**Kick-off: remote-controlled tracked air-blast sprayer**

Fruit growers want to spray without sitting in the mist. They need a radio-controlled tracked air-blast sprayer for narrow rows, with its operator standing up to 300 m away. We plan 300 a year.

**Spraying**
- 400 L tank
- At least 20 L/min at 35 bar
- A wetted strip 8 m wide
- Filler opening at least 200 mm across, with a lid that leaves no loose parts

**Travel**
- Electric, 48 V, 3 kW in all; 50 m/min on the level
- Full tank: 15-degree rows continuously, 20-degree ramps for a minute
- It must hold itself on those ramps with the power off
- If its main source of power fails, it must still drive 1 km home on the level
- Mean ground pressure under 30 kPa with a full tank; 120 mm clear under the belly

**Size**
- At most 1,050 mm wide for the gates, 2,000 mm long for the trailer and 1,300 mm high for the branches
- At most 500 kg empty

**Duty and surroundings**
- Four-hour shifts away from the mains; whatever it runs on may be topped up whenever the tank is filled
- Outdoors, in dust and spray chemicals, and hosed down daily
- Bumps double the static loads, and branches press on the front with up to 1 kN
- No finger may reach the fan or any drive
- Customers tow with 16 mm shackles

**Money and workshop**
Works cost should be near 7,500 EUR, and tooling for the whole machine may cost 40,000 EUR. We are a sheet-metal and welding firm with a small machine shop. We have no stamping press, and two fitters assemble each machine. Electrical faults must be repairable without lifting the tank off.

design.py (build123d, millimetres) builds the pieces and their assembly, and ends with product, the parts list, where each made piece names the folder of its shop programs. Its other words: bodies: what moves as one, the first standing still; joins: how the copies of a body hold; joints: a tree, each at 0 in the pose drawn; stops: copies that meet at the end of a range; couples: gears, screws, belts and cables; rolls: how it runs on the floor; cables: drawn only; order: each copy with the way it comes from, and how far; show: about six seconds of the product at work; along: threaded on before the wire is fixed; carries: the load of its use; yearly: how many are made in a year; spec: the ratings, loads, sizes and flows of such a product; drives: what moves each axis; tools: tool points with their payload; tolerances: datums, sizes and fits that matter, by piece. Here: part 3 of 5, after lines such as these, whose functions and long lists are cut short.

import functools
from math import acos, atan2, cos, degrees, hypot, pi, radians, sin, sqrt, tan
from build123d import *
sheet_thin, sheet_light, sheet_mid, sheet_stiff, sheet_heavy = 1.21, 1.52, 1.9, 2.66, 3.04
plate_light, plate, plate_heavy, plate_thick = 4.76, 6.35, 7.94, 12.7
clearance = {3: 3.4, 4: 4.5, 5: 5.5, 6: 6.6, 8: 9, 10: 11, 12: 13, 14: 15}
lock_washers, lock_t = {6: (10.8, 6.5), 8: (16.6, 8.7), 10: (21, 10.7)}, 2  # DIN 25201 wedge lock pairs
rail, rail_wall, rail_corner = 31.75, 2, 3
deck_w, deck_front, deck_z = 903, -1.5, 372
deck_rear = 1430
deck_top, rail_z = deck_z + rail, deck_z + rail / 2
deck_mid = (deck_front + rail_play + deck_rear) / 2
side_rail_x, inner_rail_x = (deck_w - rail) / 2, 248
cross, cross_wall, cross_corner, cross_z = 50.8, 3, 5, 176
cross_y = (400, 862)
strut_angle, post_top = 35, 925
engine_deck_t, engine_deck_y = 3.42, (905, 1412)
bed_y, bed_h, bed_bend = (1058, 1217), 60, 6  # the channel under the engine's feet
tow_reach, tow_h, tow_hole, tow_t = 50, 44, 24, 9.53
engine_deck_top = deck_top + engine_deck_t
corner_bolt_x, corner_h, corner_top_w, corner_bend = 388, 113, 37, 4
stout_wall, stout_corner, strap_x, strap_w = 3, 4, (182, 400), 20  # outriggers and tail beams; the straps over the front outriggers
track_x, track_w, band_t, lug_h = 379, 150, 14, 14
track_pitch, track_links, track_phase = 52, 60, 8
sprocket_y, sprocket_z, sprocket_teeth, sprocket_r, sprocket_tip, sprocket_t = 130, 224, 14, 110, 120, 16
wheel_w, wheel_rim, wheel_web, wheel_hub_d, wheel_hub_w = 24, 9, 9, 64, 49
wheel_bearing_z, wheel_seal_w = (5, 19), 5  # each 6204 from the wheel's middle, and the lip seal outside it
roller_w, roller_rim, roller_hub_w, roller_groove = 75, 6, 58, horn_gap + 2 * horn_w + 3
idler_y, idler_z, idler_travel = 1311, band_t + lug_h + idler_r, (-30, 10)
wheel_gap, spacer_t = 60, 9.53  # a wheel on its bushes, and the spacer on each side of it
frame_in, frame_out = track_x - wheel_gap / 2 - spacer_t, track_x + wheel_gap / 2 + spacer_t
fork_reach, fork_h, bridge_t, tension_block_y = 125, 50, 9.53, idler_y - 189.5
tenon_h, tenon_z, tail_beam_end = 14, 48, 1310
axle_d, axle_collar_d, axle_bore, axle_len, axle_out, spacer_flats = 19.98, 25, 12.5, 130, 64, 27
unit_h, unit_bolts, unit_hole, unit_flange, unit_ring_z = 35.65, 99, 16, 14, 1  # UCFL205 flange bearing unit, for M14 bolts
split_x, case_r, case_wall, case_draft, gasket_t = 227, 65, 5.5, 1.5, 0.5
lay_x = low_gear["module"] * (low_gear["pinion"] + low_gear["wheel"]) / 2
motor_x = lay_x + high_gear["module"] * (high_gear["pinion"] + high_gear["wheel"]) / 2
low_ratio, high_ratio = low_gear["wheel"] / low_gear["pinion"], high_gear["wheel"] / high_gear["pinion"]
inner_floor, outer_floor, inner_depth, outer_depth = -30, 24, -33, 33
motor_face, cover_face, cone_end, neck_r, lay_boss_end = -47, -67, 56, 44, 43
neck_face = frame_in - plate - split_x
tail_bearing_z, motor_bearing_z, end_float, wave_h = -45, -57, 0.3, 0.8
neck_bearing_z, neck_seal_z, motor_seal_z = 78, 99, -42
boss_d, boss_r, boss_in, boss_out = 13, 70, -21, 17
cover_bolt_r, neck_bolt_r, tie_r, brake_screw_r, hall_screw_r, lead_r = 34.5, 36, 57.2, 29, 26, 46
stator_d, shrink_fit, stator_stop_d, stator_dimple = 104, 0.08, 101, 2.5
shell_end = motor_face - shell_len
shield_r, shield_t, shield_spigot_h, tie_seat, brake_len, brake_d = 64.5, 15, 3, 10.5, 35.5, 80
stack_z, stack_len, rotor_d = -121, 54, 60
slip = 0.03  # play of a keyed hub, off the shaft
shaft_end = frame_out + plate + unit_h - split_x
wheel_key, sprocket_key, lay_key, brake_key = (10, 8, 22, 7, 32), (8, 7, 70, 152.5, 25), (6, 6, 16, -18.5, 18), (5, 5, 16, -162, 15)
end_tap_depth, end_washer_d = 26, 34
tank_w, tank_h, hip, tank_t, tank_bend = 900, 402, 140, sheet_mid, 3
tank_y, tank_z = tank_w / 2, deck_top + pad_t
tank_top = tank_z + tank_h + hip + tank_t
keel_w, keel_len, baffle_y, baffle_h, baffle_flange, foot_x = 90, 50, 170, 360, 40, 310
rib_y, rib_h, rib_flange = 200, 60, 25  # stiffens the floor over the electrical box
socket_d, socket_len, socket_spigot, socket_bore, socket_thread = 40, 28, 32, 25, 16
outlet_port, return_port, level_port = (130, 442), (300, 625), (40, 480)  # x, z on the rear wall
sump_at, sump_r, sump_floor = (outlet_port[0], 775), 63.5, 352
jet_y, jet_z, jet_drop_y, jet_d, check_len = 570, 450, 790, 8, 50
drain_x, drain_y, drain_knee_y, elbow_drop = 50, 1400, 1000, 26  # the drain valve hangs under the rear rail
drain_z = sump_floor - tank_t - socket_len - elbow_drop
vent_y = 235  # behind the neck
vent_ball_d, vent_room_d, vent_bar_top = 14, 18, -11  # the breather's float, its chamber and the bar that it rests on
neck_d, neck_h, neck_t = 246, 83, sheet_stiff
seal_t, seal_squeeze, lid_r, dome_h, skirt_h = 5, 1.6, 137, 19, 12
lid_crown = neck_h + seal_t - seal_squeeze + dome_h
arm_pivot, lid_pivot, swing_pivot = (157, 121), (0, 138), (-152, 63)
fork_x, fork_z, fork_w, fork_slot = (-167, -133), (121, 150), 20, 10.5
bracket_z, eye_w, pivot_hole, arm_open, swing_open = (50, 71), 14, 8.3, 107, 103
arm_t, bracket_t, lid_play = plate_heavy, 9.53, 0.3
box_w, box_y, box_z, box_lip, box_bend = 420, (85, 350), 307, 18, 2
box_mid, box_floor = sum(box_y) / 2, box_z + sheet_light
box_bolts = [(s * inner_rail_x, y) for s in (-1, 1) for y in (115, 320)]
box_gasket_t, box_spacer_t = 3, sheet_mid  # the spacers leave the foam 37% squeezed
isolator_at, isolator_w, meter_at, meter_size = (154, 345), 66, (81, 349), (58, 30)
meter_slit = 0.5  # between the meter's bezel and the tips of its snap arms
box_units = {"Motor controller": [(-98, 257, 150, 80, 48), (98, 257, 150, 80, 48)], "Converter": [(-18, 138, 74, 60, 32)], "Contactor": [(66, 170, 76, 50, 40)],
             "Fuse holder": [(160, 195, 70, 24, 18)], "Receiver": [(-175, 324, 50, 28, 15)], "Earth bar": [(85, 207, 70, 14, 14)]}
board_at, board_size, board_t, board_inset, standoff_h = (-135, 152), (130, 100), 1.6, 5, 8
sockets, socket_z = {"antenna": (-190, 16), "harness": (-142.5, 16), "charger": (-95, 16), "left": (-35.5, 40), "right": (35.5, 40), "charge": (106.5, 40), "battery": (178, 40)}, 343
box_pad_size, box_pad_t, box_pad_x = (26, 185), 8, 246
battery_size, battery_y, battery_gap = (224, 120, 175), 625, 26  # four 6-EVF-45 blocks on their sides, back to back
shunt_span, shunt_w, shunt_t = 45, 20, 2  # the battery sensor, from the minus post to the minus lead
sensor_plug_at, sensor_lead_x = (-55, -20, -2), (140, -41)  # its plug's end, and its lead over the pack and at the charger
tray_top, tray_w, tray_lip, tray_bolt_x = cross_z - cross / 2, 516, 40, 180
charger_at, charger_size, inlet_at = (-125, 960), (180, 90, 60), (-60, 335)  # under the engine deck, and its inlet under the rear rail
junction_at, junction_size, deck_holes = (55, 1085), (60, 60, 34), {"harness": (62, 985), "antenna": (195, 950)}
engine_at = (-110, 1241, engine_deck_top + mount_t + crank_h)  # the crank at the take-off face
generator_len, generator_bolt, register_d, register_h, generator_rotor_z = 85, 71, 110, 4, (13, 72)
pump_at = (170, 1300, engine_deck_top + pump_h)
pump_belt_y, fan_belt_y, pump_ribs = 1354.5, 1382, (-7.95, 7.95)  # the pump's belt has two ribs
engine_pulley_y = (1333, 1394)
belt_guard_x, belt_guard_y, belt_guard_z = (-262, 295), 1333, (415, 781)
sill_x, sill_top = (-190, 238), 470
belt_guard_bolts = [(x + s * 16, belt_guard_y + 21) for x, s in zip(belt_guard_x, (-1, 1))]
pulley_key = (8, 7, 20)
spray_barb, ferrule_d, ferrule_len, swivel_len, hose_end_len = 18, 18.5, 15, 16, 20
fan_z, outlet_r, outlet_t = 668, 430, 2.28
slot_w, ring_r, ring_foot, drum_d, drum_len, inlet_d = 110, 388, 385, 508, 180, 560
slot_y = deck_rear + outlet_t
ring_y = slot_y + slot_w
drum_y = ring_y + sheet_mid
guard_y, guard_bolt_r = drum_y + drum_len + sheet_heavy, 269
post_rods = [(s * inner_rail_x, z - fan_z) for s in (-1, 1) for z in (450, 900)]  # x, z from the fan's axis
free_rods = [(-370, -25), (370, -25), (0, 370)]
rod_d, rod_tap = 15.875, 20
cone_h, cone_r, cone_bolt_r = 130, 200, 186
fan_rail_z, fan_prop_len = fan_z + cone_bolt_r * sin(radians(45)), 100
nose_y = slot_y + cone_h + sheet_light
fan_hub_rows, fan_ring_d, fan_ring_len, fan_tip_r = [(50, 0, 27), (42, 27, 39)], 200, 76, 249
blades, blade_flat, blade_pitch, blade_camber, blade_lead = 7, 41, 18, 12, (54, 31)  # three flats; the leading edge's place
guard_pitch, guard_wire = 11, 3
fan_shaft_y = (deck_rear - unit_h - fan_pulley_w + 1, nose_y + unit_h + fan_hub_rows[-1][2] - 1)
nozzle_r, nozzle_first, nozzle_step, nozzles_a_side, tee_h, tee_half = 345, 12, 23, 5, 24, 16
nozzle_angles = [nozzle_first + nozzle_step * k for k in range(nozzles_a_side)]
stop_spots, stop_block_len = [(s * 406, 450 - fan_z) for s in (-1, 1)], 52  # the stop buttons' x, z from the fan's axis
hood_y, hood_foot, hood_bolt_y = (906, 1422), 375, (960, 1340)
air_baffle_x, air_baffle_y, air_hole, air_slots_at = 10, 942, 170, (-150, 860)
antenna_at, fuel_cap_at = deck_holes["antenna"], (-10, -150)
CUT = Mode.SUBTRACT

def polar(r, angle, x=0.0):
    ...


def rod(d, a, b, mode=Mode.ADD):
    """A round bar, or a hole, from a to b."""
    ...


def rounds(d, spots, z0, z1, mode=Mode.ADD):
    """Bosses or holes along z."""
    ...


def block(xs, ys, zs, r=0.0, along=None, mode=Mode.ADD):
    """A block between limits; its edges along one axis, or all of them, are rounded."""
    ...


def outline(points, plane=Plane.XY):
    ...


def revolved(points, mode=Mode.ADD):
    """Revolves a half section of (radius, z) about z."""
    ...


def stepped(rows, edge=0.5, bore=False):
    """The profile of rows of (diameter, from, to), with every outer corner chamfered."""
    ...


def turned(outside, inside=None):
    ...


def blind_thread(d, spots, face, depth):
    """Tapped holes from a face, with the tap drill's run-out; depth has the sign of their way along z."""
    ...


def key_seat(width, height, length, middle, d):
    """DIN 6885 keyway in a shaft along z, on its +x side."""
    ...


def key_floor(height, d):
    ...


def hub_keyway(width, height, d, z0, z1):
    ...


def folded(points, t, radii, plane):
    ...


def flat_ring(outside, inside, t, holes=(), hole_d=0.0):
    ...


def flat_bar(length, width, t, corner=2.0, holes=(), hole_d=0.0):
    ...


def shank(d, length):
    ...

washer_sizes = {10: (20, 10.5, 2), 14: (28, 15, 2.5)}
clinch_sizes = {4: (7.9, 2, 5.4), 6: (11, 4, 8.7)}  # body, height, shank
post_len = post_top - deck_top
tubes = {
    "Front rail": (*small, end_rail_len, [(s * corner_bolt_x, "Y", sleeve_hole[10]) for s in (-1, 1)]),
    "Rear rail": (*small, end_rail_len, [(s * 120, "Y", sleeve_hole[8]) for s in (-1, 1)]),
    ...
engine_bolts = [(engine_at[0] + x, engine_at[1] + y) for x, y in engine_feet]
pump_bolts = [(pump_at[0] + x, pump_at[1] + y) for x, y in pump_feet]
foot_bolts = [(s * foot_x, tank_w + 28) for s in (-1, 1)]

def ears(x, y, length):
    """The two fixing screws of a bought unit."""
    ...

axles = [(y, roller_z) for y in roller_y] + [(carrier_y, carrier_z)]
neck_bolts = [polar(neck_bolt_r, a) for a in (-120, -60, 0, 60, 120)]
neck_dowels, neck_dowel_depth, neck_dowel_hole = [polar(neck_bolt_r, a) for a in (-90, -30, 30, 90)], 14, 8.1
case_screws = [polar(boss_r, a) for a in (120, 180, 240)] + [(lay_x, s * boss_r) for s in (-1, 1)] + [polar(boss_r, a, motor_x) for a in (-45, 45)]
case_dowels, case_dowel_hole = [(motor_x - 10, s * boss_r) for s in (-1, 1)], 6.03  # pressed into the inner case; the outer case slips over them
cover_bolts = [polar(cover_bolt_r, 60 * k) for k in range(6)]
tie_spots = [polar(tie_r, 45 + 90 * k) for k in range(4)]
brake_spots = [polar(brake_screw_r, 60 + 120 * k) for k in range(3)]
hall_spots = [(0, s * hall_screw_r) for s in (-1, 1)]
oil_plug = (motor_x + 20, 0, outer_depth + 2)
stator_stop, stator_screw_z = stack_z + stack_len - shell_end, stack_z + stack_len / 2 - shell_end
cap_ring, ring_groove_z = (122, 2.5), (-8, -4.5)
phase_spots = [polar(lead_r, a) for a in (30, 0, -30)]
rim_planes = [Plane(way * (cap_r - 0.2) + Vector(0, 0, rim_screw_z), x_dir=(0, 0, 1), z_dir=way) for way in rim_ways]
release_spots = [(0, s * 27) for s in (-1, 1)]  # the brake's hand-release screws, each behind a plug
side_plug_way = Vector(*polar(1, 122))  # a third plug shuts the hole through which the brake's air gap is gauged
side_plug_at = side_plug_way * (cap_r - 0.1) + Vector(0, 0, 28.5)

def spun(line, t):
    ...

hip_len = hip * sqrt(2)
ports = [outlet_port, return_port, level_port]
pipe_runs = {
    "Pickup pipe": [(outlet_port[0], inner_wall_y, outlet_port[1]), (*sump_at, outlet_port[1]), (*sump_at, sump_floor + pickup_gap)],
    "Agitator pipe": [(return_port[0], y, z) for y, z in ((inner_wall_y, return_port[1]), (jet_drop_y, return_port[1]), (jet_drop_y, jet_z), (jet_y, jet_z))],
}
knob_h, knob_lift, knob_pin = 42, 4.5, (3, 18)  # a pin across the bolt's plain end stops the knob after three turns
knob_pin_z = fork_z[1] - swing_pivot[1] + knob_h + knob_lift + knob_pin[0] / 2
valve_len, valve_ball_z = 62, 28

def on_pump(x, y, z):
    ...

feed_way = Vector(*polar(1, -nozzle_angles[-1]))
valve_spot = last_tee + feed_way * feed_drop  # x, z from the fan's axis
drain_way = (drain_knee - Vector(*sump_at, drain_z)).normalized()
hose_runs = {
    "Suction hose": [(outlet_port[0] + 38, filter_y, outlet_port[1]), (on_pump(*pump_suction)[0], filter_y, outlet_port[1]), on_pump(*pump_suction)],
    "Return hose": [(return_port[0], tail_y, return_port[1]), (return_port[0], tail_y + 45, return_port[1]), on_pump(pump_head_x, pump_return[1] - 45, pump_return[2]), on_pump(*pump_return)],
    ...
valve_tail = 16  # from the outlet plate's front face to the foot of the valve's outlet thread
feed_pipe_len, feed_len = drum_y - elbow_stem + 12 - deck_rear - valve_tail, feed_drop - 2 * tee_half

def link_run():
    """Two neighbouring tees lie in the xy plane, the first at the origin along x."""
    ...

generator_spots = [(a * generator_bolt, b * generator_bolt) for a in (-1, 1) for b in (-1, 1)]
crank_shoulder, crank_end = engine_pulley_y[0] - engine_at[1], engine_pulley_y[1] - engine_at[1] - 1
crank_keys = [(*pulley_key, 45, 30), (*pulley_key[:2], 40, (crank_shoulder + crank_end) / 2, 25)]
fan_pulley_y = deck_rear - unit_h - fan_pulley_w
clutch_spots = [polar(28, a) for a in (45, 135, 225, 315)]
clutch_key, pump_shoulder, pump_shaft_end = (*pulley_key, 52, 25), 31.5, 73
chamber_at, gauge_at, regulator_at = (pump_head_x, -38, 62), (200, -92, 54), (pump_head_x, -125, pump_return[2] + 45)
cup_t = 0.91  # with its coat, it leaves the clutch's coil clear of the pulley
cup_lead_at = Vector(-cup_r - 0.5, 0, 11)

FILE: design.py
def make_belt_guard():
    """Drops over both belts, and shuts against the left fan post, the fan rail and the outlet plate. Its origin is on the deck, in the plane of its front face."""
    t, bend, (left, right), (low, top) = sheet_thin, 2, belt_guard_x, (z - engine_deck_top for z in belt_guard_z)
    edge, foot, roof, to_plate = t + bend, 38, 54, deck_rear - belt_guard_y - 2
    with BuildPart() as p:
        extrude(folded([(left, to_plate - rail), (left, 0), (right, 0), (right, to_plate)], t, bend, Plane.XY.offset(low)), top - edge - low, dir=(0, 0, 1))
        extrude(folded([(roof, top), (0, top), (0, top - 10)], t, bend, Plane.YZ.offset(left + edge)), right - left - 2 * edge, dir=(1, 0, 0))
        block((inner_rail_x + rail / 2 + 3, right - edge), (roof, to_plate), (top - t, top))
        for x, s in ((left, -1), (right, 1)):
            extrude(folded([(x, low), (x, t), (x + s * 26, t)][::-s], t, bend, Plane.XZ.offset(-edge - 0.5)), foot - edge - 0.5, dir=(0, 1, 0))
        for (x, _, z), width in ((engine_at, 128), (pump_at, 146)):
            with BuildSketch(Plane.XZ):
                with Locations((x, z - engine_deck_top + 62)):
                    RectangleRounded(width, 300, 45, align=(Align.CENTER, Align.MAX))
            extrude(amount=-t, mode=CUT)
        rounds(clearance[6], [(x, y - belt_guard_y) for x, y in belt_guard_bolts], 0, t, CUT)
    return p.part


def make_guard_sill():
    """Welded upright on the deck; it shuts the belt guard's two openings under the shafts."""
    return flat_bar(sill_x[1] - sill_x[0], sill_top - engine_deck_top, sheet_mid)


def make_hood():
    """Follows the tank's section, and reaches forward over its rear hip; its origin is the middle of its lower edges."""
    t, length = sheet_thin, hood_y[1] - hood_y[0]
    x, eave, mid = deck_w / 2 + t, tank_z + tank_h - hood_foot, sum(hood_y) / 2
    side = [(x, 0), (x, eave), (x - hip, eave + hip)]
    with BuildPart() as p:
        extrude(folded(side + [(-u, z) for u, z in side[::-1]], t, 2, Plane.XZ.offset(-length / 2)), length + hip, dir=(0, -1, 0))
        block((-x, x), (-length / 2 - hip, -length / 2), (0, eave - 2), mode=CUT)
        for s in (-1, 1):
            slope = Plane((s * x, -length / 2, eave), x_dir=(0, s, 0), z_dir=(s, 0, 1))
            extrude(outline([(0, -6), (0, 2), (-s * hip, hip_len - 2), (-s * hip, -6)], slope), 6, both=True, mode=CUT)
        with BuildSketch(Plane.YZ):
            with Locations((-20, 319)):  # for a hand to the valve and the regulator, and for the exhaust
                RectangleRounded(length - 170, 218, 30)
            with Locations((0, 125)), GridLocations(28, 1, 15, 1):
                SlotOverall(100, 9, rotation=90)
            with Locations(*[(y - mid, rail_z - hood_foot) for y in hood_bolt_y]):
                Circle(clearance[6] / 2)
        extrude(amount=x, both=True, mode=CUT)
        with BuildSketch(Plane.XY.offset(eave + hip)):
            with Locations((engine_at[0] + fuel_cap_at[0], engine_at[1] + fuel_cap_at[1] - mid)):
                Circle(75)
            with Locations((antenna_at[0], antenna_at[1] - mid)):
                Circle(6.2)
            with Locations((0, 130)), GridLocations(28, 1, 17, 1):
                SlotOverall(130, 9, rotation=90)
            with Locations((air_slots_at[0], air_slots_at[1] - mid)), GridLocations(16, 1, 19, 1):  # the engine's cooling air comes in here
                SlotOverall(130, 9, rotation=90)
        extrude(amount=-t, mode=CUT)
    return p.part


def make_air_baffle():
    """Welded into the hood, just ahead of the engine's air inlet. With the tank's wall it shuts off a shaft of 0.018 m2, down which the blower draws outside air;
    the hot air stays behind it, and leaves by the hood's windows and rear slots. Its origin is level with the tank's floor, in the plane of its rear face."""
    t, gap = sheet_thin, 3
    left, top, wall = -deck_w / 2, tank_h + hip - t, tank_w + gap - air_baffle_y
    eave = tank_h - t * tan(radians(22.5))
    corners = [(left, eave), (left + top - eave, top)]
    with BuildPart() as p:
        extrude(folded([(air_baffle_x, wall - hip + 15), (air_baffle_x, 0), (left, 0)], t, 2, Plane.XY), top, dir=(0, 0, 1))
        extrude(outline([*corners, (left, top)], Plane.XZ), t, both=True, mode=CUT)
        fillet([p.edges().filter_by(Axis.Y).sort_by_distance((x, 0, z))[0] for x, z in corners], 4)
        extrude(outline([(wall, 0), (wall, tank_h + 1), (wall - hip, tank_h + hip + 1), (wall - hip, 0)], Plane.YZ.offset(air_baffle_x)), t, both=True, mode=CUT)
        rod(air_hole, (engine_at[0], -t, engine_at[2] - tank_z), (engine_at[0], 0, engine_at[2] - tank_z), CUT)
    return p.part


# ================================================================ fan unit: plates are drawn in x and height from the fan's axis
nozzle_spots = [polar(nozzle_r, 90 + s * a) for s in (1, -1) for a in nozzle_angles]
valve_spots = [(s * valve_spot.X, valve_spot.Y) for s in (-1, 1)]
unit_spots = [(0, s * unit_bolts / 2) for s in (-1, 1)]
stay_spots, plate_spots = ([polar(cone_bolt_r, a) for a in angles] for angles in ((45, 135, 270), (225, 315)))  # through fan rail and prop; through the plate only
cone_spots = stay_spots + plate_spots
guard_spots = [polar(guard_bolt_r, 45 + 90 * k) for k in range(4)]
rail_spots = [(x, rail_z - fan_z) for x, _, _ in tubes["Rear rail"][4]]


def horseshoe(r, foot, t, holes):
    with BuildPart() as p:
        with BuildSketch() as s:
            Circle(r)
            Rectangle(2 * r, fan_z - foot, align=(Align.CENTER, Align.MAX))
            with Locations((0, foot - fan_z)):
                Rectangle(2 * r, r, align=(Align.CENTER, Align.MAX), mode=CUT)
            fillet(s.vertices().group_by(Axis.Y)[0], 30)
            for d, spots in holes:
                with Locations(*spots):
                    Circle(d / 2, mode=CUT)
        extrude(amount=t)
    return p.part


def make_outlet_plate():
    return horseshoe(outlet_r, deck_z, outlet_t, [(40, [(0, 0)]), (clearance[14], unit_spots), (clearance[8], post_rods + free_rods + rail_spots), (clearance[6], cone_spots), (16.5, valve_spots), (isolator_hole, stop_spots)])


def make_nozzle_plate():
    return horseshoe(ring_r, ring_foot, sheet_mid, [(drum_d - 3, [(0, 0)]), (clearance[8], post_rods + free_rods), (13.5, nozzle_spots), (16.5, valve_spots)])


def make_drum():
    return flat_ring(drum_d + 2 * sheet_light, drum_d, drum_len)


def make_inlet_ring():
    return flat_ring(inlet_d, drum_d - 3, sheet_heavy, guard_spots, clearance[6])


def make_slot_floor():
    """Keeps the blast off the ground."""
    with BuildPart() as p:
        extrude(folded([(-372, 62), (-200, 0), (200, 0), (372, 62)], sheet_light, 2, Plane.XZ), slot_w / 2, both=True)
    return p.part


def make_spacer_rod():
    with BuildPart() as p:
        turned(stepped([(rod_d, 0, slot_w)]))
        blind_thread(8, [(0, 0)], 0, rod_tap)
        blind_thread(8, [(0, 0)], slot_w, -rod_tap)
    return p.part


cone_line = ([(0, 0), (74, 0), (98, cone_h), (cone_r, cone_h)], [6, 80])

def make_air_cone():
    """Carries the rear bearing on its nose and turns the air outward."""
    with BuildPart() as p:
        spun(cone_line, sheet_light)
        rounds(40, [(0, 0)], -sheet_light, 0, CUT)
        rounds(clearance[14], unit_spots, -sheet_light, 0, CUT)
        rounds(clearance[6], cone_spots, cone_h - sheet_light, cone_h, CUT)
    return p.part


fan_shaft_rows = [(25 - slip, 0, deck_rear - unit_ring_z - fan_shaft_y[0]), (30, deck_rear - unit_ring_z - fan_shaft_y[0], nose_y + unit_ring_z - fan_shaft_y[0]),
                  (25 - slip, nose_y + unit_ring_z - fan_shaft_y[0], fan_shaft_y[1] - fan_shaft_y[0])]
fan_keys = [(*pulley_key, 13, 25), (*pulley_key, fan_shaft_rows[-1][2] - 18, 25)]


def make_fan_shaft():
    with BuildPart() as p:
        turned(stepped(fan_shaft_rows))
        for key in fan_keys:
            key_seat(*key)
        blind_thread(10, [(0, 0)], 0, end_tap_depth)
        blind_thread(10, [(0, 0)], fan_shaft_rows[-1][2], -end_tap_depth)
    return p.part


def make_fan_hub():
    end = fan_hub_rows[-1][2]
    with BuildPart() as p:
        turned(stepped(fan_hub_rows), stepped([(25, 0, end)], 0.5, True))
        hub_keyway(*pulley_key[:2], 25, 0, end)
    return p.part


def make_fan_disc():
    return flat_ring(fan_ring_d - 2 * sheet_heavy - 0.2, fan_hub_rows[-1][0] + 0.2, plate_light)


def make_fan_ring():
    return flat_ring(fan_ring_d, fan_ring_d - 2 * sheet_heavy, fan_ring_len)


blade_plane = Plane((0, *blade_lead), x_dir=(1, 0, 0), z_dir=(0, sin(radians(blade_pitch)), -cos(radians(blade_pitch))))


def make_fan_blade():
    """x is the radius. Two bends give the camber; the whole root follows the ring, and is welded to it."""
    t, bend, plane, ends = sheet_heavy, 4, blade_plane, None
    with BuildPart() as p:
        for k in range(3):
            side = lambda s: [abs(plane.from_local_coords((0, s, z)).Y) for z in (0, t)]
            root = [(sqrt((fan_ring_d / 2 + 0.1) ** 2 - min(side(s)) ** 2), s) for s in (0, blade_flat / 2, blade_flat)]
            tip = [(sqrt(fan_tip_r ** 2 - max(side(s)) ** 2), s) for s in (blade_flat, blade_flat / 2, 0)]
            if ends:
                root[0], tip[-1] = (ends[0], 0), (ends[1], 0)
            ends = root[-1][0] + 0.4 * (k == 0), tip[0][0]
            root[-1] = (ends[0], blade_flat)
            flat = Face(Wire([Edge.make_three_point_arc(*root), Edge.make_line(root[-1], tip[0]), Edge.make_three_point_arc(*tip), Edge.make_line(tip[-1], root[0])]))
            extrude(plane * flat, t, dir=plane.z_dir)
            if k < 2:
                axis, end = Axis(plane.from_local_coords((0, blade_flat, t + bend)), (1, 0, 0)), plane.from_local_coords((0, blade_flat, 0))
                revolve(outline([(ends[0], 0), (ends[1], 0), (ends[1], t), (ends[0], t)], Plane(end, x_dir=(1, 0, 0), z_dir=-plane.y_dir)), axis, blade_camber)
                plane = Plane(Vertex(end).rotate(axis, blade_camber).center(), x_dir=(1, 0, 0), z_dir=plane.z_dir.rotate(Axis.X, blade_camber))
    return p.part


slot_guard_r, slot_rings, vanes = 267, 9, 8


def make_slot_guard():
    """One of the butt-welded wire rings that keep fingers out of the outlet slot; they leave three quarters of it open."""
    with BuildPart() as p:
        Torus(slot_guard_r, guard_wire / 2)
    return p.part


def make_guide_vane():
    """Takes the fan's swirl out of the blast, and carries the rings in its notches. x is the radius, y the distance from the nozzle plate."""
    edge = slot_guard_r
    with BuildPart() as p:
        with BuildSketch():
            Polygon((130, 0), (edge + 18, 0), (edge + 18, 7), (edge, 7), (edge, slot_w - 4), (cone_r + 5, slot_w - 4), (130, 40), align=None)
            with Locations(*[(edge, guard_pitch * (k + 1)) for k in range(slot_rings)]):
                Circle(guard_wire / 2 + 0.05, mode=CUT)
        extrude(amount=sheet_mid)
    return p.part


def make_fan_guard():
    """Welded wire rings on four spokes with eyes."""
    rise = 13
    with BuildPart() as p:
        for x, y in guard_spots:
            rod(5, (0.1 * x, 0.1 * y, rise), (0.97 * x, 0.97 * y, 3))
        rounds(16, guard_spots, 0, 5.6)
        rounds(70, [(0, 0)], rise - 1, rise + 3)
        for r in range(44, 256, guard_pitch):
            with Locations((0, 0, rise + 2.8 - (rise - 3) * (r / guard_bolt_r - 0.1) / 0.87)):
                Torus(r, guard_wire / 2)
        rounds(clearance[6], guard_spots, 0, 6, CUT)
    return p.part


# ================================================================ electrics
motor_y = sprocket_y + motor_x
board_holes = [(a * (board_size[0] / 2 - board_inset), b * (board_size[1] / 2 - board_inset)) for a in (-1, 1) for b in (-1, 1)]
unit_screws = [spot for units in box_units.values() for x, y, length, _, _ in units for spot in ears(x, y, length)]
box_h, box_len = deck_top + sheet_light - box_z, box_y[1] - box_y[0]
box_span = 2 * inner_rail_x + 24
lid_w, lid_len = box_w + 2 * box_lip, box_len + 2 * box_lip
lid_holes = [(x, s * (lid_len / 2 - 8)) for s in (-1, 1) for x in (-195, -70, 70, 195)] + [(s * (lid_w / 2 - 8), 0) for s in (-1, 1)]
socket_play = 0.3
isolator_hole, meter_hole = 22.5, (meter_size[0] - 4, meter_size[1] - 4)


def make_box():
    """A folded drawer that slides by its lips on the inner rails; its origin is the middle of its underside."""
    t, edge = sheet_light, sheet_light + box_bend
    hat = lambda wall, lip: [(-lip, box_h - t), (-wall, box_h - t), (-wall, 0), (wall, 0), (wall, box_h - t), (lip, box_h - t)]
    with BuildPart() as p:
        extrude(folded(hat(box_w / 2, box_span / 2), t, box_bend, Plane.XZ), box_len / 2 - edge, both=True)
        extrude(folded(hat(box_len / 2, box_len / 2 + box_lip), t, box_bend, Plane.YZ), box_w / 2 - edge, both=True)
        for s in (-1, 1):  # the front and rear walls reach on to shut the corners
            ys = sorted((s * box_len / 2, s * (box_len / 2 - t)))
            block((t / 2 - box_w / 2, box_w / 2 - t / 2), ys, (edge + 2, box_h - edge - 2))
            top, free = (box_h - t, box_h), box_bend + 0.5  # and the lips meet under the gasket; the corner slits get seam sealer
            block((-lid_w / 2, lid_w / 2), sorted((s * (box_len / 2 + free), s * lid_len / 2)), top)
            block(sorted((s * (box_w / 2 + free), s * box_span / 2)), (0.8 - box_len / 2 - free, box_len / 2 + free - 0.8), top)
        local = lambda spots: [(x, y - box_mid) for x, y in spots]
        rounds(clearance[4], local(unit_screws), 0, t, CUT)
        rounds(4.2, local((board_at[0] + x, board_at[1] + y) for x, y in board_holes), 0, t, CUT)
        rounds(clinch_sizes[6][2], local(box_bolts), *top, CUT)
        rounds(clinch_sizes[4][2], lid_holes, *top, CUT)
        with BuildSketch(Plane.XZ.offset(box_len / 2)):
            with Locations((isolator_at[0], isolator_at[1] - box_z)):
                Circle(isolator_hole / 2)
            with Locations((meter_at[0], meter_at[1] - box_z)):
                Rectangle(*meter_hole)
        extrude(amount=-t, mode=CUT)
        for x, d in sockets.values():
            rod(d + socket_play, (x, box_len / 2 - t, socket_z - box_z), (x, box_len / 2, socket_z - box_z), CUT)
    return p.part


def make_box_lid():
    return flat_bar(lid_w, lid_len, sheet_light, 4, lid_holes, clearance[4])


def make_box_pad():
    """On a side lip, over the inner rail. It clears the empty tank by 0.5, so the box slides; a full tank bears on it, and not on the lid."""
    return flat_bar(*box_pad_size, box_pad_t)


box_spacer_d = 8


def make_lid_spacer():
    return flat_ring(box_spacer_d, clearance[4], box_spacer_t)


def make_box_gasket():
    with BuildPart() as p:
        with BuildSketch():
            RectangleRounded(lid_w, lid_len, 4)
            RectangleRounded(box_w, box_len, 4, mode=CUT)
            with Locations(*lid_holes):
                Circle(box_spacer_d / 2 + 0.2, mode=CUT)
        extrude(amount=box_gasket_t)
    return p.part


def floor_unit(length, width, height, fins=0, studs=0):
    """A bought unit with two M4 holes underneath, cooling fins, and terminal studs on top."""
    with BuildPart() as p:
        block((-length / 2, length / 2), (-width / 2, width / 2), (0, height), 3, Axis.Z)
        if fins:
            with Locations((0, 0, height)), GridLocations(1, (width - 10) / fins, 1, fins):
                Box(length - 44, (width - 10) / fins / 2, 12, mode=CUT)
        if studs:
            rounds(8, ears(0, 0, length + 2 * studs - 4), height, height + 6)
        rounds(4, ears(0, 0, length), 0, 9, CUT)
    return p.part


def make_motor_controller():
    return floor_unit(*box_units["Motor controller"][0][2:], fins=8)


def make_converter():
    return floor_unit(*box_units["Converter"][0][2:], fins=6)


def make_contactor():
    return floor_unit(*box_units["Contactor"][0][2:], studs=2)


def make_fuse_holder():
    return floor_unit(*box_units["Fuse holder"][0][2:], studs=2)


def make_receiver():
    return floor_unit(*box_units["Receiver"][0][2:])


def make_earth_bar():
    return floor_unit(*box_units["Earth bar"][0][2:], studs=2)


def make_charger():
    return floor_unit(*charger_size, fins=9)


def make_junction_box():
    return floor_unit(*junction_size)


def make_control_board():
    return flat_bar(*board_size, board_t, 3, board_holes, 3.2)


def make_standoff():
    return flat_ring(4.2, 3, standoff_h + sheet_light)


def make_isolator_plate():
    """Yellow escutcheon with its collar, and the M22 bush that goes through the wall at z = 0."""
    with BuildPart() as p:
        block((-isolator_w / 2, isolator_w / 2), (-isolator_w / 2, isolator_w / 2), (0, 5), 4, Axis.Z)
        revolved([(32.5, 5), (32.5, 15), (31.5, 16), (29.6, 16), (29.6, 6), (0, 6), (0, 5)])
        rounds(22, [(0, 0)], -12, 0)
        rounds(12.2, [(0, 0)], -12, 6, CUT)
    return p.part


def make_isolator_knob():
    with BuildPart() as p:
        revolved([(0, -10), (6, -10), (6, 6.1), (29.3, 6.1), (29.3, 17), (26.5, 17), (25, 12), (0, 12)])
        extrude(outline([(-31, -2), (2, -7), (25, -5), (25, 5), (2, 7), (-31, 2)], Plane.XY.offset(17)), 13, dir=(0, 0, 1))
        block((-25, 25), (-3, 3), (12, 17))
        revolved([(2.7, 30), (2.7, 27), (3.5, 27), (3.5, 30)], CUT)  # round the handle's screw
        block((-3, 3), (-0.4, 0.4), (29, 30), mode=CUT)
    return p.part


def make_isolator_block():
    """The contact block screws on to the bush from behind."""
    with BuildPart() as p:
        block((-24, 24), (-24, 24), (-62, 0), 4, Axis.Z)
        rounds(22, [(0, 0)], -12, 0, CUT)
    return p.part


def make_stop_button():
    """Mushroom head and collar, with the M22 bush that goes through the wall at z = 0."""
    with BuildPart() as p:
        revolved([(0, -12), (11, -12), (11, 0), (15, 0), (15, 8), (10, 12), (10, 16), (20, 20), (20, 28), (15, 32), (0, 32)])
    return p.part


def make_stop_block():
    """The sealed contact block screws on to the bush from behind."""
    with BuildPart() as p:
        block((-17, 17), (-21, 21), (-stop_block_len, 0), 4, Axis.Z)
        rounds(22, [(0, 0)], -12, 0, CUT)
    return p.part


def make_meter():
    """Snaps into its window; the barbs of two sprung arms catch behind the wall."""
    w, h = meter_hole[0] / 2 - 0.1, meter_hole[1] / 2 - 0.1
    with BuildPart() as p:
        block((-meter_size[0] / 2, meter_size[0] / 2), (-meter_size[1] / 2, meter_size[1] / 2), (0, 3), 2, Axis.Z)
        block((-23, 23), (-10, 10), (2.4, 3), mode=CUT)
        block((-w, w), (-h, h), (-24, 0))
        for s in (-1, 1):
            extrude(outline([(s * w, -sheet_light), (s * (w + 0.6), -sheet_light), (s * w, -6)], Plane.XZ), 4, both=True)
            block(sorted((s * (w - 1.2), s * (w - 2.6))), (-h, h), (-18, 0), mode=CUT)
            block(sorted((s * w, s * (w - 2.6))), (-h, h), (-meter_slit, 0), mode=CUT)
    return p.part


def make_antenna():
    with BuildPart() as p:
        revolved([(0, 16), (16, 16), (24, 9), (25, 0), (6, 0), (6, -12), (0, -12)])
    return p.part


def make_coax_plug():
    """Comes off by hand before the hood is lifted."""
    with BuildPart() as p:
        turned(stepped([(8, -24, -12), (15, -12, 0)]))
        rounds(12, [(0, 0)], -6, 0, CUT)
    return p.part


tray_mid = sum(cross_y) / 2
tray_bolts = [(s * tray_bolt_x, y) for s in (-1, 1) for y in cross_y]
clamp_bolts = [(0, battery_y + s * 70) for s in (-1, 1)]
weld_nut = (8, 14, 6.5)  # DIN 929: thread, flats, height


def make_battery_tray():
    """Bolted under the cross members; z = 0 is its underside. The pack is 136 high: let down, it slides out under the rear cross member, which is 150 above the ground."""
    t, length = sheet_stiff, cross_y[1] - cross_y[0]
    local = lambda spots: [(x, y - tray_mid) for x, y in spots]
    with BuildPart() as p:
        extrude(folded([(-tray_w / 2, tray_lip), (-tray_w / 2, 0), (tray_w / 2, 0), (tray_w / 2, tray_lip)], t, 3, Plane.XZ), (length - cross) / 2 - 6, both=True)
        block((16 - tray_w / 2, tray_w / 2 - 16), (-(length + cross) / 2 + 5, (length + cross) / 2 - 5), (0, t), 6, Axis.Z)
        rounds(clearance[8], local(tray_bolts + clamp_bolts), 0, t, CUT)
    return p.part


battery_posts = [(s * 90, 42) for s in (-1, 1)]


def make_battery():
    length, width, height = battery_size
    with BuildPart() as p:
        block((-length / 2, length / 2), (-width / 2, width / 2), (0, height), 5, Axis.Z)
        rounds(16, battery_posts, height, height + 10)
        rounds(6, battery_posts, height, height + 10, CUT)
    return p.part


def make_terminal_fuse():
    with BuildPart() as p:
        block((-11, 11), (-11, 11), (0, 18), 3, Axis.Z)
        shank(6, 8)
    return p.part


def make_battery_sensor():
    """Its eye is bolted on the pack's minus post, whose temperature it reads. The minus lead goes on the shunt's far end, so all of the pack's current passes it."""
    lead_post, edge = [(-shunt_span, 0)], shunt_w / 2
    with BuildPart() as p:
        block((-shunt_span - edge, edge), (-edge, edge), (0, shunt_t), 3, Axis.Z)
        block((edge + 1 - shunt_span, -edge - 1), (-30, edge + 1), (-9, 6), 2, Axis.Z)
        rod(12, (-shunt_span / 2, *sensor_plug_at[1:]), sensor_plug_at)  # socket and mated plug in one
        rounds(16, lead_post, -8, 0)
        rounds(6, lead_post, -8, shunt_t, CUT)
        rounds(clearance[6], [(0, 0)], 0, shunt_t, CUT)
    return p.part


liner_size, liner_t = (2 * battery_size[0] + battery_gap + 8, 2 * battery_size[2] + 8), 3
liner_hole, liner_holes = 17, [(x, y - battery_y) for x, y in clamp_bolts]


def make_battery_frame():
    """Welded on the tray, round the liner."""
    with BuildPart() as p:
        with BuildSketch():
            RectangleRounded(liner_size[0] + 14, liner_size[1] + 16, 8)
            RectangleRounded(liner_size[0] + 0.4, liner_size[1] + 0.4, 6, mode=CUT)
        extrude(amount=sheet_stiff)
    return p.part


def make_battery_liner():
    """A pair of blocks lies in each window; the rubber gives for cases up to 2 over size."""
    length, _, height = battery_size
    with BuildPart() as p:
        with BuildSketch():
            RectangleRounded(*liner_size, 6)
            with GridLocations(length + battery_gap, 1, 2, 1):
                RectangleRounded(length, 2 * height, 3, mode=CUT)
            with Locations(*liner_holes):
                Circle(liner_hole / 2, mode=CUT)
        extrude(amount=liner_t)
    return p.part


def make_battery_clamp():
    return flat_bar(240, 200, plate_light, 10, liner_holes, clearance[8])


# ================================================================ where every copy stands (left before right)
SIDES = (-1, 1)
X, Y, Z = Vector(1, 0, 0), Vector(0, 1, 0), Vector(0, 0, 1)
FLIP = Rot(180, 0, 0)


def on(at, z=Z, x=None):
    return Plane(at, x_dir=x, z_dir=z).location


def lying(at, way):
    """A tube along way, with its z upward."""
    return on(at, Z, way)


def across(x, y, z, s=1):
    """z along the axles toward side s, x to the rear."""
    return on((x, y, z), X * s, Y)


def facing(x, y, z, s=-1):
    """z toward the front (-1) or the rear (+1), x to the right."""
    return on((x, y, z), Y * s, X)


def fan(spots, y, s=-1):
    return [facing(x, y, fan_z + z, s) for x, z in spots]


def upward(spots, z):
    return [Pos(x, y, z) for x, y in spots]


def downward(spots, z):
    return [Pos(x, y, z) * FLIP for x, y in spots]


def drives(*local, shaft=None):
    """In both gearmotors; on a shaft (0 output, 1 layshaft, 2 rotor), turned with it."""
    frames = [across(s * split_x, sprocket_y, sprocket_z, s) for s in SIDES]
    if shaft is not None:
        x, turns = (0, lay_x, motor_x)[shaft], (1, -low_ratio, low_ratio * high_ratio)[shaft]
        frames = [f * Pos(x, 0, 0) * Rot(0, 0, -s * track_phase * turns) for f, s in zip(frames, SIDES)]
    return [f * place for f in frames for place in local]


def motors(*local):
    return drives(*[Pos(motor_x, 0, 0) * place for place in local])


def lift(z):
    return Pos(0, 0, z)


def keyed(key):
    return Pos(key_floor(key[1], key[4]), 0, key[3])


def manway(x, z, y=0.0):
    return facing(x, tank_y + y, tank_top + z)


def port(spot, y=0.0):
    return on((spot[0], tank_w + y, spot[1]), Y, -X)


def on_ring(angle, y):
    """At a nozzle, with z to the rear and x along the ring, clockwise seen from the front."""
    return on((nozzle_r * sin(radians(angle)), y, fan_z + nozzle_r * cos(radians(angle))), Y, (cos(radians(angle)), 0, -sin(radians(angle))))


roller_frames = [across(s * track_x, y, z, s) for s in SIDES for y, z in axles]
idler_frames = [across(s * track_x, idler_y, idler_z, s) for s in SIDES]
wheel_frames = roller_frames + idler_frames
wheel_bearings = [f * turn * lift(wheel_bearing_z[0]) for f in wheel_frames for turn in (FLIP, Location())]
plate_out = frame_out + plate
bridge_y = idler_y - fork_reach - bridge_t
shield_back = shell_end - shield_t
brake_back = shield_back - brake_len
unit_frames = [across(s * plate_out, sprocket_y, sprocket_z, s) for s in SIDES] + fan([(0, 0)], deck_rear) + fan([(0, 0)], nose_y, 1)
crank, pump_crank, fan_axis = facing(*engine_at, 1), facing(*pump_at, 1), fan([(0, 0)], fan_shaft_y[0], 1)[0]
hub_y = nose_y + unit_h
hub_face = fan([(0, 0)], hub_y + fan_hub_rows[-1][2], 1)[0]
impeller_mid = fan([(0, 0)], hub_y + fan_hub_rows[0][2] + plate_light / 2, 1)[0]
shaft_caps = drives(lift(shaft_end), shaft=0)
shaft_ends = [facing(engine_at[0], engine_pulley_y[1], engine_at[2], 1), pump_crank * lift(pump_shaft_end + 1), fan([(0, 0)], fan_pulley_y)[0], hub_face]
ring_angles = [s * a for s in SIDES for a in nozzle_angles]
outlet_valve, drain_valve = port(outlet_port, socket_len), on((drain_x, drain_y + sheet_heavy, drain_z), Y, -X)
jet_socket, sump_socket = facing(return_port[0], jet_y - tank_t, jet_z), on((*sump_at, sump_floor - tank_t), -Z, drain_way)
feed_ways = [Vector(s * feed_way.X, 0, feed_way.Y) for s in SIDES]  # from the lowest tee toward the feed elbow
feed_elbows = [on((x, drum_y, fan_z + z), Y, -way) for (x, z), way in zip(valve_spots, feed_ways)]
feed_hoses = [f * on((tee_half, 0, tee_h), X, Y) for f in feed_elbows]
link_tees = [on_ring(min(s * a, s * (a + nozzle_step)), drum_y + tee_h) for s in SIDES for a in nozzle_angles[:-1]]
rear_socket = lambda *names: [facing(sockets[name][0], box_y[1], socket_z, 1) for name in names]
inside_wall, inlet = FLIP * lift(sheet_light), facing(inlet_at[0], deck_rear - rail / 2, inlet_at[1], 1)
clutch_seat = pump_crank * lift(cup_t)
lid_gap = arm_t + 2 * lid_play
lip_top = deck_top + sheet_light
lid_spots = [(x, box_mid + y) for x, y in lid_holes]
battery_top = tray_top + battery_size[1]
battery_frames = [on((a * (battery_size[0] + battery_gap) / 2, battery_y, (tray_top + battery_top) / 2), Y * b, X * -b) for a in SIDES for b in SIDES]
minus_post = battery_frames[2] * Pos(*battery_posts[1], battery_size[2] + 10)
box_front = lambda spot, y=0.0: facing(spot[0], box_y[0] + y, spot[1])
strut_way = Vector(0, cos(radians(strut_angle)), sin(radians(strut_angle)))
strut_mid = Vector(0, cross_y[1] + cross / 2, cross_z) + strut_way * tubes["Strut"][3] / 2
hood_side = deck_w / 2 + sheet_thin
run_ends = lambda points, inset: [on(Vector(*run[0]) + (way := (Vector(*run[1]) - Vector(*run[0])).normalized()) * inset, way, way.cross(-Z) if abs(way.Z) < 0.9 else X) for run in (points, points[::-1])]
hose_ends = lambda name, inset=11: run_ends(hose_runs[name], inset)

places = {
    # chassis
    "Cross member": [Pos(0, y, cross_z) for y in cross_y],
    "Member cap": [across(s * (frame_out - plate_thick), y, cross_z, s) for s in SIDES for y in cross_y],
    "Inner plate": [across(x, sprocket_y, sprocket_z) for x in (-frame_in, frame_in - plate)],
    "Tension block": [on((s * track_x, tension_block_y, idler_z), Y, X * s) for s in SIDES],
    "Upright": [on((s * inner_rail_x, y, deck_z - tubes["Upright"][3] / 2), -X, Z) for s in SIDES for y in cross_y],
    "Inner rail": [lying((s * inner_rail_x, deck_mid, rail_z), Y) for s in SIDES],
    "Side rail": [on((s * side_rail_x, deck_mid, rail_z), Z * -s, Y) for s in SIDES],
    "Cross rail": [Pos(0, y, rail_z) for y in cross_y],
    "Engine bed": [Pos(0, sum(bed_y) / 2, deck_top)],
    "Tow eye": [across(-tow_t / 2, cross_y[1] + cross / 2 + tow_reach, cross_z)],
    "Outrigger": [Pos(s * (inner_rail_x + side_rail_x) / 2, y, rail_z) for s in SIDES for y in cross_y],
    "Tie strap": [Pos(s * sum(strap_x) / 2, cross_y[0], deck_top) for s in SIDES],
    "Tail beam": [lying((s * (frame_in - plate - rail / 2), tail_beam_end - tubes["Tail beam"][3] / 2, cross_z), Y) for s in SIDES],
    "Front rail": [Pos(0, deck_front + rail / 2, rail_z)],
    "Rear rail": [Pos(0, deck_rear - rail / 2, rail_z)],
    "Strut": [on(strut_mid + X * s * inner_rail_x, X, strut_way) for s in SIDES],
    "Fan post": [on((s * inner_rail_x, deck_rear - rail / 2, deck_top + post_len / 2), -X, Z) for s in SIDES],
    "Fan rail": [Pos(0, deck_rear - rail / 2, fan_rail_z)],
    "Fan prop": [on((0, deck_rear - rail / 2, deck_top + fan_prop_len / 2), -X, Z)],
    "Drain bracket": [facing(drain_x, drain_y + sheet_heavy, drain_z)],
    "Inlet bracket": [inlet * FLIP],
    "Small sleeve": upward(box_bolts, deck_z) + fan(stay_spots, deck_rear),
    "Rail sleeve": fan(post_rods + rail_spots, deck_rear),
    "Corner sleeve": [facing(s * corner_bolt_x, deck_front, rail_z, 1) for s in SIDES],
    "Member sleeve": upward(tray_bolts, tray_top),
    "Engine deck": [Pos(0, engine_deck_y[0], deck_top)],
    "Guard sill": [facing(sum(sill_x) / 2, belt_guard_y - 1, (sill_top + engine_deck_top) / 2)],
    "Left corner plate": [Pos(-deck_w / 2, deck_front, deck_z)],
    "Right corner plate": [Pos(deck_w / 2, deck_front, deck_z)],
    "Corner washer": [facing(s * corner_bolt_x, deck_front - sheet_heavy, rail_z) for s in SIDES],
    "Corner bolt": [facing(s * corner_bolt_x, deck_front - sheet_heavy - 2, rail_z) for s in SIDES],
    "Corner nut": [facing(s * corner_bolt_x, deck_front + rail, rail_z, 1) for s in SIDES],
    "Tank pad": [Pos(s * x, y, deck_top) for s in SIDES for x, ys in ((side_rail_x - 2, (230, 672)), (inner_rail_x, (660,))) for y in ys],
    "Cross pad": [Pos(s * 120, y, deck_top) for y in cross_y for s in SIDES],
    # running gear
    "Roller": roller_frames,
    "Idler": idler_frames,
    "Wheel bearing inner": wheel_bearings,
    "Wheel bearing outer": wheel_bearings,
    "Wheel seal": [f * turn * lift(w / 2) * FLIP for frames, w in ((roller_frames, roller_hub_w), (idler_frames, wheel_hub_w)) for f in frames for turn in (FLIP, Location())],
    "Roller bush": [f * turn for f in roller_frames for turn in (FLIP, Location())],
    "Idler bush": [f * turn for f in idler_frames for turn in (FLIP, Location())],
    "Axle bolt": [f * lift(axle_out) for f in wheel_frames],
    "Outer axle nut": [f * lift(wheel_gap / 2 + spacer_t + plate) for f in wheel_frames],
    "Axle spacer": [f * turn * lift(wheel_gap / 2) for turn in (FLIP, Location()) for f in wheel_frames],
    "Axle nut": [f * FLIP * lift(wheel_gap / 2 + spacer_t + plate) for f in wheel_frames],
    "Fork leg": [f * turn * lift(wheel_gap / 2 - plate_light) for f in idler_frames for turn in (FLIP, Location())],
    "Fork bridge": [facing(s * track_x, bridge_y, idler_z, 1) for s in SIDES],
    "Tension screw": [facing(s * track_x, bridge_y - 80, idler_z) for s in SIDES],
    "Tension nut": [facing(s * track_x, tension_block_y, idler_z) for s in SIDES],
    "Outer plate": [across(x, sprocket_y, sprocket_z) for x in (-plate_out, frame_out)],
    "Plate bolt": [across(s * plate_out, y, cross_z, s) for s in SIDES for y in cross_y],
    "Bearing unit housing": unit_frames,
    "Bearing unit ring": unit_frames,
    "Unit washer": [f * Pos(*spot, unit_flange) for f in unit_frames for spot in unit_spots],
    "Unit bolt": [f * Pos(*spot, unit_flange + washer_sizes[14][2]) for f in unit_frames for spot in unit_spots],
    "Unit nut": [f * Pos(*spot, -t) * FLIP for f, t in zip(unit_frames, (plate, plate, outlet_t, sheet_light)) for spot in unit_spots],
    "Sprocket": drives(lift(track_x - split_x), shaft=0),
    "Sprocket key": drives(keyed(sprocket_key), shaft=0),
    "End washer": shaft_ends,
    "Shaft cap": shaft_caps,
    "Lock washer": [f * lift(plate_light) for f in shaft_caps] + [f * lift(sheet_heavy) for f in shaft_ends],
    "Cap bolt": [f * lift(plate_light + lock_t) for f in shaft_caps],
    "End bolt": [f * lift(sheet_heavy + lock_t) for f in shaft_ends],
    "Track": [Pos(s * track_x, sprocket_y, sprocket_z) for s in SIDES],
    # gearmotors
    "Inner case": drives(Location()),
    "Outer case": drives(Location()),
    "Case gasket": drives(Location()),
    "Case dowel": drives(*upward(case_dowels, -8)),
    "Case screw": drives(*upward(case_screws, boss_out)),
    "Cover gasket": drives(lift(cover_face - gasket_t)),
    "Case cover": drives(lift(cover_face - gasket_t - sheet_heavy)),
    "Cover bolt": drives(*downward(cover_bolts, cover_face - gasket_t - sheet_heavy)),
    "Plug washer": drives(Pos(*oil_plug)),
    "Oil plug": drives(Pos(*oil_plug) * lift(1)),
    "Neck dowel": drives(*upward(neck_dowels, neck_face - neck_dowel_depth)),
    "Neck washer": drives(*upward(neck_bolts, neck_face + plate)),
    "Neck bolt": drives(*upward(neck_bolts, neck_face + plate + lock_t)),
    "Output shaft": drives(Location(), shaft=0),
    "Output wheel": drives(Location(), shaft=0),
    "Wheel key": drives(keyed(wheel_key), shaft=0),
    "Tail bearing inner": drives(lift(tail_bearing_z)),
    "Tail bearing outer": drives(lift(tail_bearing_z)),
    "Neck bearing inner": drives(lift(neck_bearing_z)),
    "Neck bearing outer": drives(lift(neck_bearing_z)),
    "Neck seal": drives(lift(neck_seal_z + 7) * FLIP),
    "Layshaft": drives(Location(), shaft=1),
    "Lay wheel": drives(Location(), shaft=1),
    "Lay key": drives(keyed(lay_key), shaft=1),
    "Lay shim": drives(lift(inner_floor), shaft=1),
    "Lay bearing inner": drives(lift(-42), lift(outer_floor), shaft=1),
    "Lay bearing outer": drives(lift(-42), lift(outer_floor), shaft=1),
    "Rotor shaft": drives(Location(), shaft=2),
    "Rotor": drives(lift(stack_z), shaft=2),
    "Brake key": drives(keyed(brake_key), shaft=2),
    "Brake disc": drives(lift(brake_back), shaft=2),
    "Motor bearing inner": motors(lift(motor_bearing_z)),
    "Motor bearing outer": motors(lift(motor_bearing_z)),
    "Shield bearing inner": motors(lift(-146)),
    "Shield bearing outer": motors(lift(-146)),
    "Motor seal": motors(lift(motor_seal_z)),
    "Wave washer": motors(lift(-146 - wave_h)),
    "Motor shell": motors(lift(shell_end)),
    "Stator": motors(lift(stack_z)),
    "Stator screw": motors(on((stator_d / 2 - stator_dimple + 12, 0, shell_end + stator_screw_z), X, Y)),
    "End shield": motors(lift(shell_end)),
    "Hall board": motors(lift(shell_end + shield_spigot_h)),
    "Hall screw": motors(*upward(hall_spots, shell_end + shield_spigot_h + 1.6)),
    "Tie washer": motors(*downward(tie_spots, shell_end - tie_seat)),
    "Tie screw": motors(*downward(tie_spots, shell_end - tie_seat - 1)),
    "Cap ring": motors(lift(shell_end + sum(ring_groove_z) / 2)),
    "Brake body": motors(lift(brake_back)),
    "Motor cap": motors(lift(brake_back)),
    "Cap washer": motors(*downward(brake_spots, brake_back - sheet_light)),

    "Cap screw": motors(*downward(brake_spots, brake_back - sheet_light - 1)),
    "Rim washer": motors(*[lift(shell_end) * plane.location * lift(sheet_light + 0.35) for plane in rim_planes]),
    "Rim screw": motors(*[lift(shell_end) * plane.location * lift(sheet_light + 1.35) for plane in rim_planes]),
    "Cap plug": motors(*downward(release_spots, brake_back), lift(brake_back) * on(side_plug_at, side_plug_way, Z)),
    "Power grommet": motors(*upward(phase_spots, brake_back - sheet_light)),
    "Signal grommet": motors(Pos(-lead_r, 0, brake_back - sheet_light)),
    # tank and manway
    "Tank wrap": [Pos(0, tank_y, tank_z)],
    "Tank side": [Pos(0, tank_y, tank_z) * Rot(0, 0, a) for a in (180, 0)],
    "Tank top": [Pos(0, tank_y, tank_top - tank_t)],
    "Baffle": [facing(0, tank_y + baffle_y, tank_z + tank_t)],
    "Floor rib": [facing(0, rib_y, tank_z + tank_t)],
    "Keel": [Pos(-15, 5 + keel_len / 2, tank_z - sheet_heavy)],
    "Tank foot": [Pos(s * foot_x, tank_w, engine_deck_top) for s in SIDES],
    "Foot bolt": upward(foot_bolts, engine_deck_top + sheet_heavy),
    "Foot nut": downward(foot_bolts, deck_top),
    "Tank socket": [port(spot) for spot in ports] + [Pos(0, tank_y + vent_y, tank_top), sump_socket, jet_socket],
    "Sump": [Pos(*sump_at, sump_floor)],
    **{name: [Pos(*run[0])] for name, run in pipe_runs.items()},
    "Neck": [Pos(0, tank_y, tank_top - tank_t)],
    "Hinge bracket": [manway(0, 0, bracket_t / 2)],
    "Hinge cheek": [manway(*arm_pivot, y) for y in (-bracket_t / 2, bracket_t / 2 + sheet_heavy)],
    "Clamp cheek": [manway(*swing_pivot, y) * Rot(0, 0, 90) for y in (-eye_w / 2 - 0.2, eye_w / 2 + 0.2 + plate_light)],
    "Arm": [manway(0, 0, arm_t / 2)],
    "Arm fork": [Pos(swing_pivot[0], tank_y, tank_top + fork_z[0])],
    "Lid": [Pos(0, tank_y, tank_top + lid_crown) * FLIP],
    "Lid seal": [Pos(0, tank_y, tank_top + neck_h - seal_squeeze)],
    "Lid pad": [Pos(0, tank_y, tank_top + lid_crown + sheet_mid)],
    "Lid cheek": [manway(*lid_pivot, y) for y in (-lid_gap / 2, lid_gap / 2 + sheet_heavy)],
    "Pivot bolt": [manway(*arm_pivot, -bracket_t / 2 - sheet_heavy), manway(*lid_pivot, -lid_gap / 2 - sheet_heavy)],
    "Swing pin": [manway(*swing_pivot, -eye_w / 2 - 0.2 - plate_light)],
    "Pivot nut": [manway(*spot, y) * FLIP for spot, y in ((arm_pivot, bracket_t / 2 + sheet_heavy), (lid_pivot, lid_gap / 2 + sheet_heavy), (swing_pivot, eye_w / 2 + 0.2 + plate_light))],
    "Swing bolt": [Pos(swing_pivot[0], tank_y, tank_top + swing_pivot[1])],
    "Star knob": [Pos(swing_pivot[0], tank_y, tank_top + fork_z[1])],
    "Knob pin": [on((swing_pivot[0], tank_y - knob_pin[1] / 2, tank_top + swing_pivot[1] + knob_pin_z), Y, X)],
    # liquid
    "Agitator jet": [jet_socket * lift(socket_len)],
    "Drain elbow": [sump_socket * lift(socket_len)],
    "Drain tail": [facing(drain_x, drain_y, drain_z)],
    "Drain plug": [drain_valve * lift(valve_len)],
    "Breather": [Pos(0, tank_y + vent_y, tank_top + socket_len)],
    "Breather ball": [Pos(0, tank_y + vent_y, tank_top + socket_len + vent_bar_top + vent_ball_d / 2)],
    "Level switch": [port(level_port, socket_len)],
    "Check valve": [port(return_port, socket_len)],
    "Hose tail": [port(return_port, socket_len + check_len)],
    "Ball valve": [outlet_valve, drain_valve],
    "Valve ball": [f * lift(valve_ball_z) for f in (outlet_valve, drain_valve)],
    "Filter": [outlet_valve * lift(valve_len)],
    **{name: [Pos(*run[0])] for name, run in hose_runs.items()},
    "Suction clip": hose_ends("Suction hose") + hose_ends("Drain hose"),
    "Return clip": hose_ends("Return hose"),
    "Section valve": [on((x, deck_rear, fan_z + z), Y, -X) for x, z in valve_spots],
    "Valve nut": fan(valve_spots, slot_y, 1) + fan(valve_spots, ring_y),
    "Feed pipe": fan(valve_spots, deck_rear + valve_tail, 1),
    "Feed elbow": feed_elbows,
    "Feed hose": feed_hoses,
    "Hose end": hose_ends("Left hose", -hose_end_len) + hose_ends("Right hose", -hose_end_len),
    "Ferrule": [f * end for f in link_tees for end in run_ends(link_run(), 1)] + [f * end for f in feed_hoses for end in run_ends([(0, 0, 0), (0, 0, feed_len)], 1)]
               + hose_ends("Left hose", 1) + hose_ends("Right hose", 1),
    "Nozzle elbow": [on_ring(s * nozzle_first, drum_y) * Rot(0, 0, 90 - 90 * s) for s in SIDES],
    "Nozzle tee": [on_ring(a, drum_y) for a in ring_angles if abs(a) > nozzle_first],
    "Nozzle": [on_ring(a, ring_y) * FLIP * Rot(0, 0, 90) for a in ring_angles],
    "Link hose": [f * Pos(tee_half, 0, 0) for f in link_tees],
    # power unit
    **{name: [Pos(*engine_at)] for name in ("Engine block", "Engine shroud", "Fuel tank", "Air cleaner", "Muffler", "Muffler shield")},
    "Fan belt": [Pos(engine_at[0], fan_belt_y, engine_at[2])],
    "Pump belt": [Pos(engine_at[0], pump_belt_y, engine_at[2])],
    **{name: [crank] for name in ("Crankshaft", "Generator housing", "Generator rotor")},
    "Generator bolt": [crank * place for place in upward(generator_spots, generator_len)],
    "Engine mount": upward(engine_bolts, engine_deck_top),
    "Engine washer": downward(engine_bolts, deck_top - plate_light),
    "Engine bolt": downward(engine_bolts, deck_top - plate_light - lock_t),
    "Engine pulley": [crank * lift(crank_shoulder)],
    "Pulley key": [crank * keyed(crank_keys[0]), pump_crank * keyed(clutch_key)] + [fan_axis * keyed(key) for key in fan_keys],
    "Crank key": [crank * keyed(crank_keys[1])],
    **{name: [Pos(*pump_at)] for name in ("Pump case", "Pump head")},
    "Air chamber": [Pos(*on_pump(*chamber_at))],
    "Regulator knob": [Pos(*on_pump(*regulator_at))],
    "Gauge": [Pos(*on_pump(*gauge_at))],
    **{name: [pump_crank] for name in ("Pump shaft", "Clutch pulley")},
    **{name: [clutch_seat] for name in ("Clutch shield", "Clutch coil")},
    "Shield grommet": [clutch_seat * on(cup_lead_at, -X, Z)],
    "Clutch screw": [clutch_seat * place for place in upward(clutch_spots, 4)],
    "Pump washer": downward(pump_bolts[::2], deck_top - plate_light) + downward(pump_bolts[1::2], deck_top),
    "Front pump bolt": downward(pump_bolts[::2], deck_top - plate_light - lock_t),
    "Pump bolt": downward(pump_bolts[1::2], deck_top - lock_t),
    "Belt guard": [Pos(0, belt_guard_y, engine_deck_top)],
    "Belt guard bolt": upward(belt_guard_bolts, engine_deck_top + sheet_thin),
    "Belt guard nut": downward(belt_guard_bolts, deck_top),
    "Hood": [Pos(0, sum(hood_y) / 2, hood_foot)],
    "Air baffle": [Pos(0, air_baffle_y, tank_z)],
    "Hood bolt": [across(s * hood_side, y, rail_z, s) for s in SIDES for y in hood_bolt_y],
    "Hood nut": [across(s * deck_w / 2, y, rail_z, s) for s in SIDES for y in hood_bolt_y],
    # fan unit
    "Outlet plate": fan([(0, 0)], slot_y),
    "Nozzle plate": fan([(0, 0)], drum_y),
    "Drum": fan([(0, 0)], drum_y, 1),
    "Inlet ring": fan([(0, 0)], guard_y),
    "Slot floor": [Pos(0, slot_y + slot_w / 2, ring_foot + 12)],
    "Spacer rod": fan(post_rods + free_rods, slot_y, 1),
    "Post bolt": fan(post_rods, deck_rear - rail),
    "Rod bolt": fan(free_rods, deck_rear) + fan(post_rods + free_rods, drum_y, 1),
    "Rail bolt": fan(rail_spots, slot_y, 1),
    "Rail nut": fan(rail_spots, deck_rear - rail),
    "Air cone": fan([(0, 0)], nose_y - sheet_light),
    "Cone bolt": fan(plate_spots, slot_y + sheet_light, 1),
    "Stay bolt": fan(stay_spots, slot_y + sheet_light, 1),
    "Cone nut": fan(plate_spots, deck_rear) + fan(stay_spots, deck_rear - rail),
    "Fan shaft": [fan_axis],
    "Fan pulley": fan([(0, 0)], fan_pulley_y, 1),
    "Fan hub": fan([(0, 0)], hub_y, 1),
    "Fan disc": [impeller_mid * lift(-plate_light / 2)],
    "Fan ring": [impeller_mid * lift(-fan_ring_len / 2)],
    "Fan blade": [impeller_mid * Rot(0, 0, k * 360 / blades) for k in range(blades)],
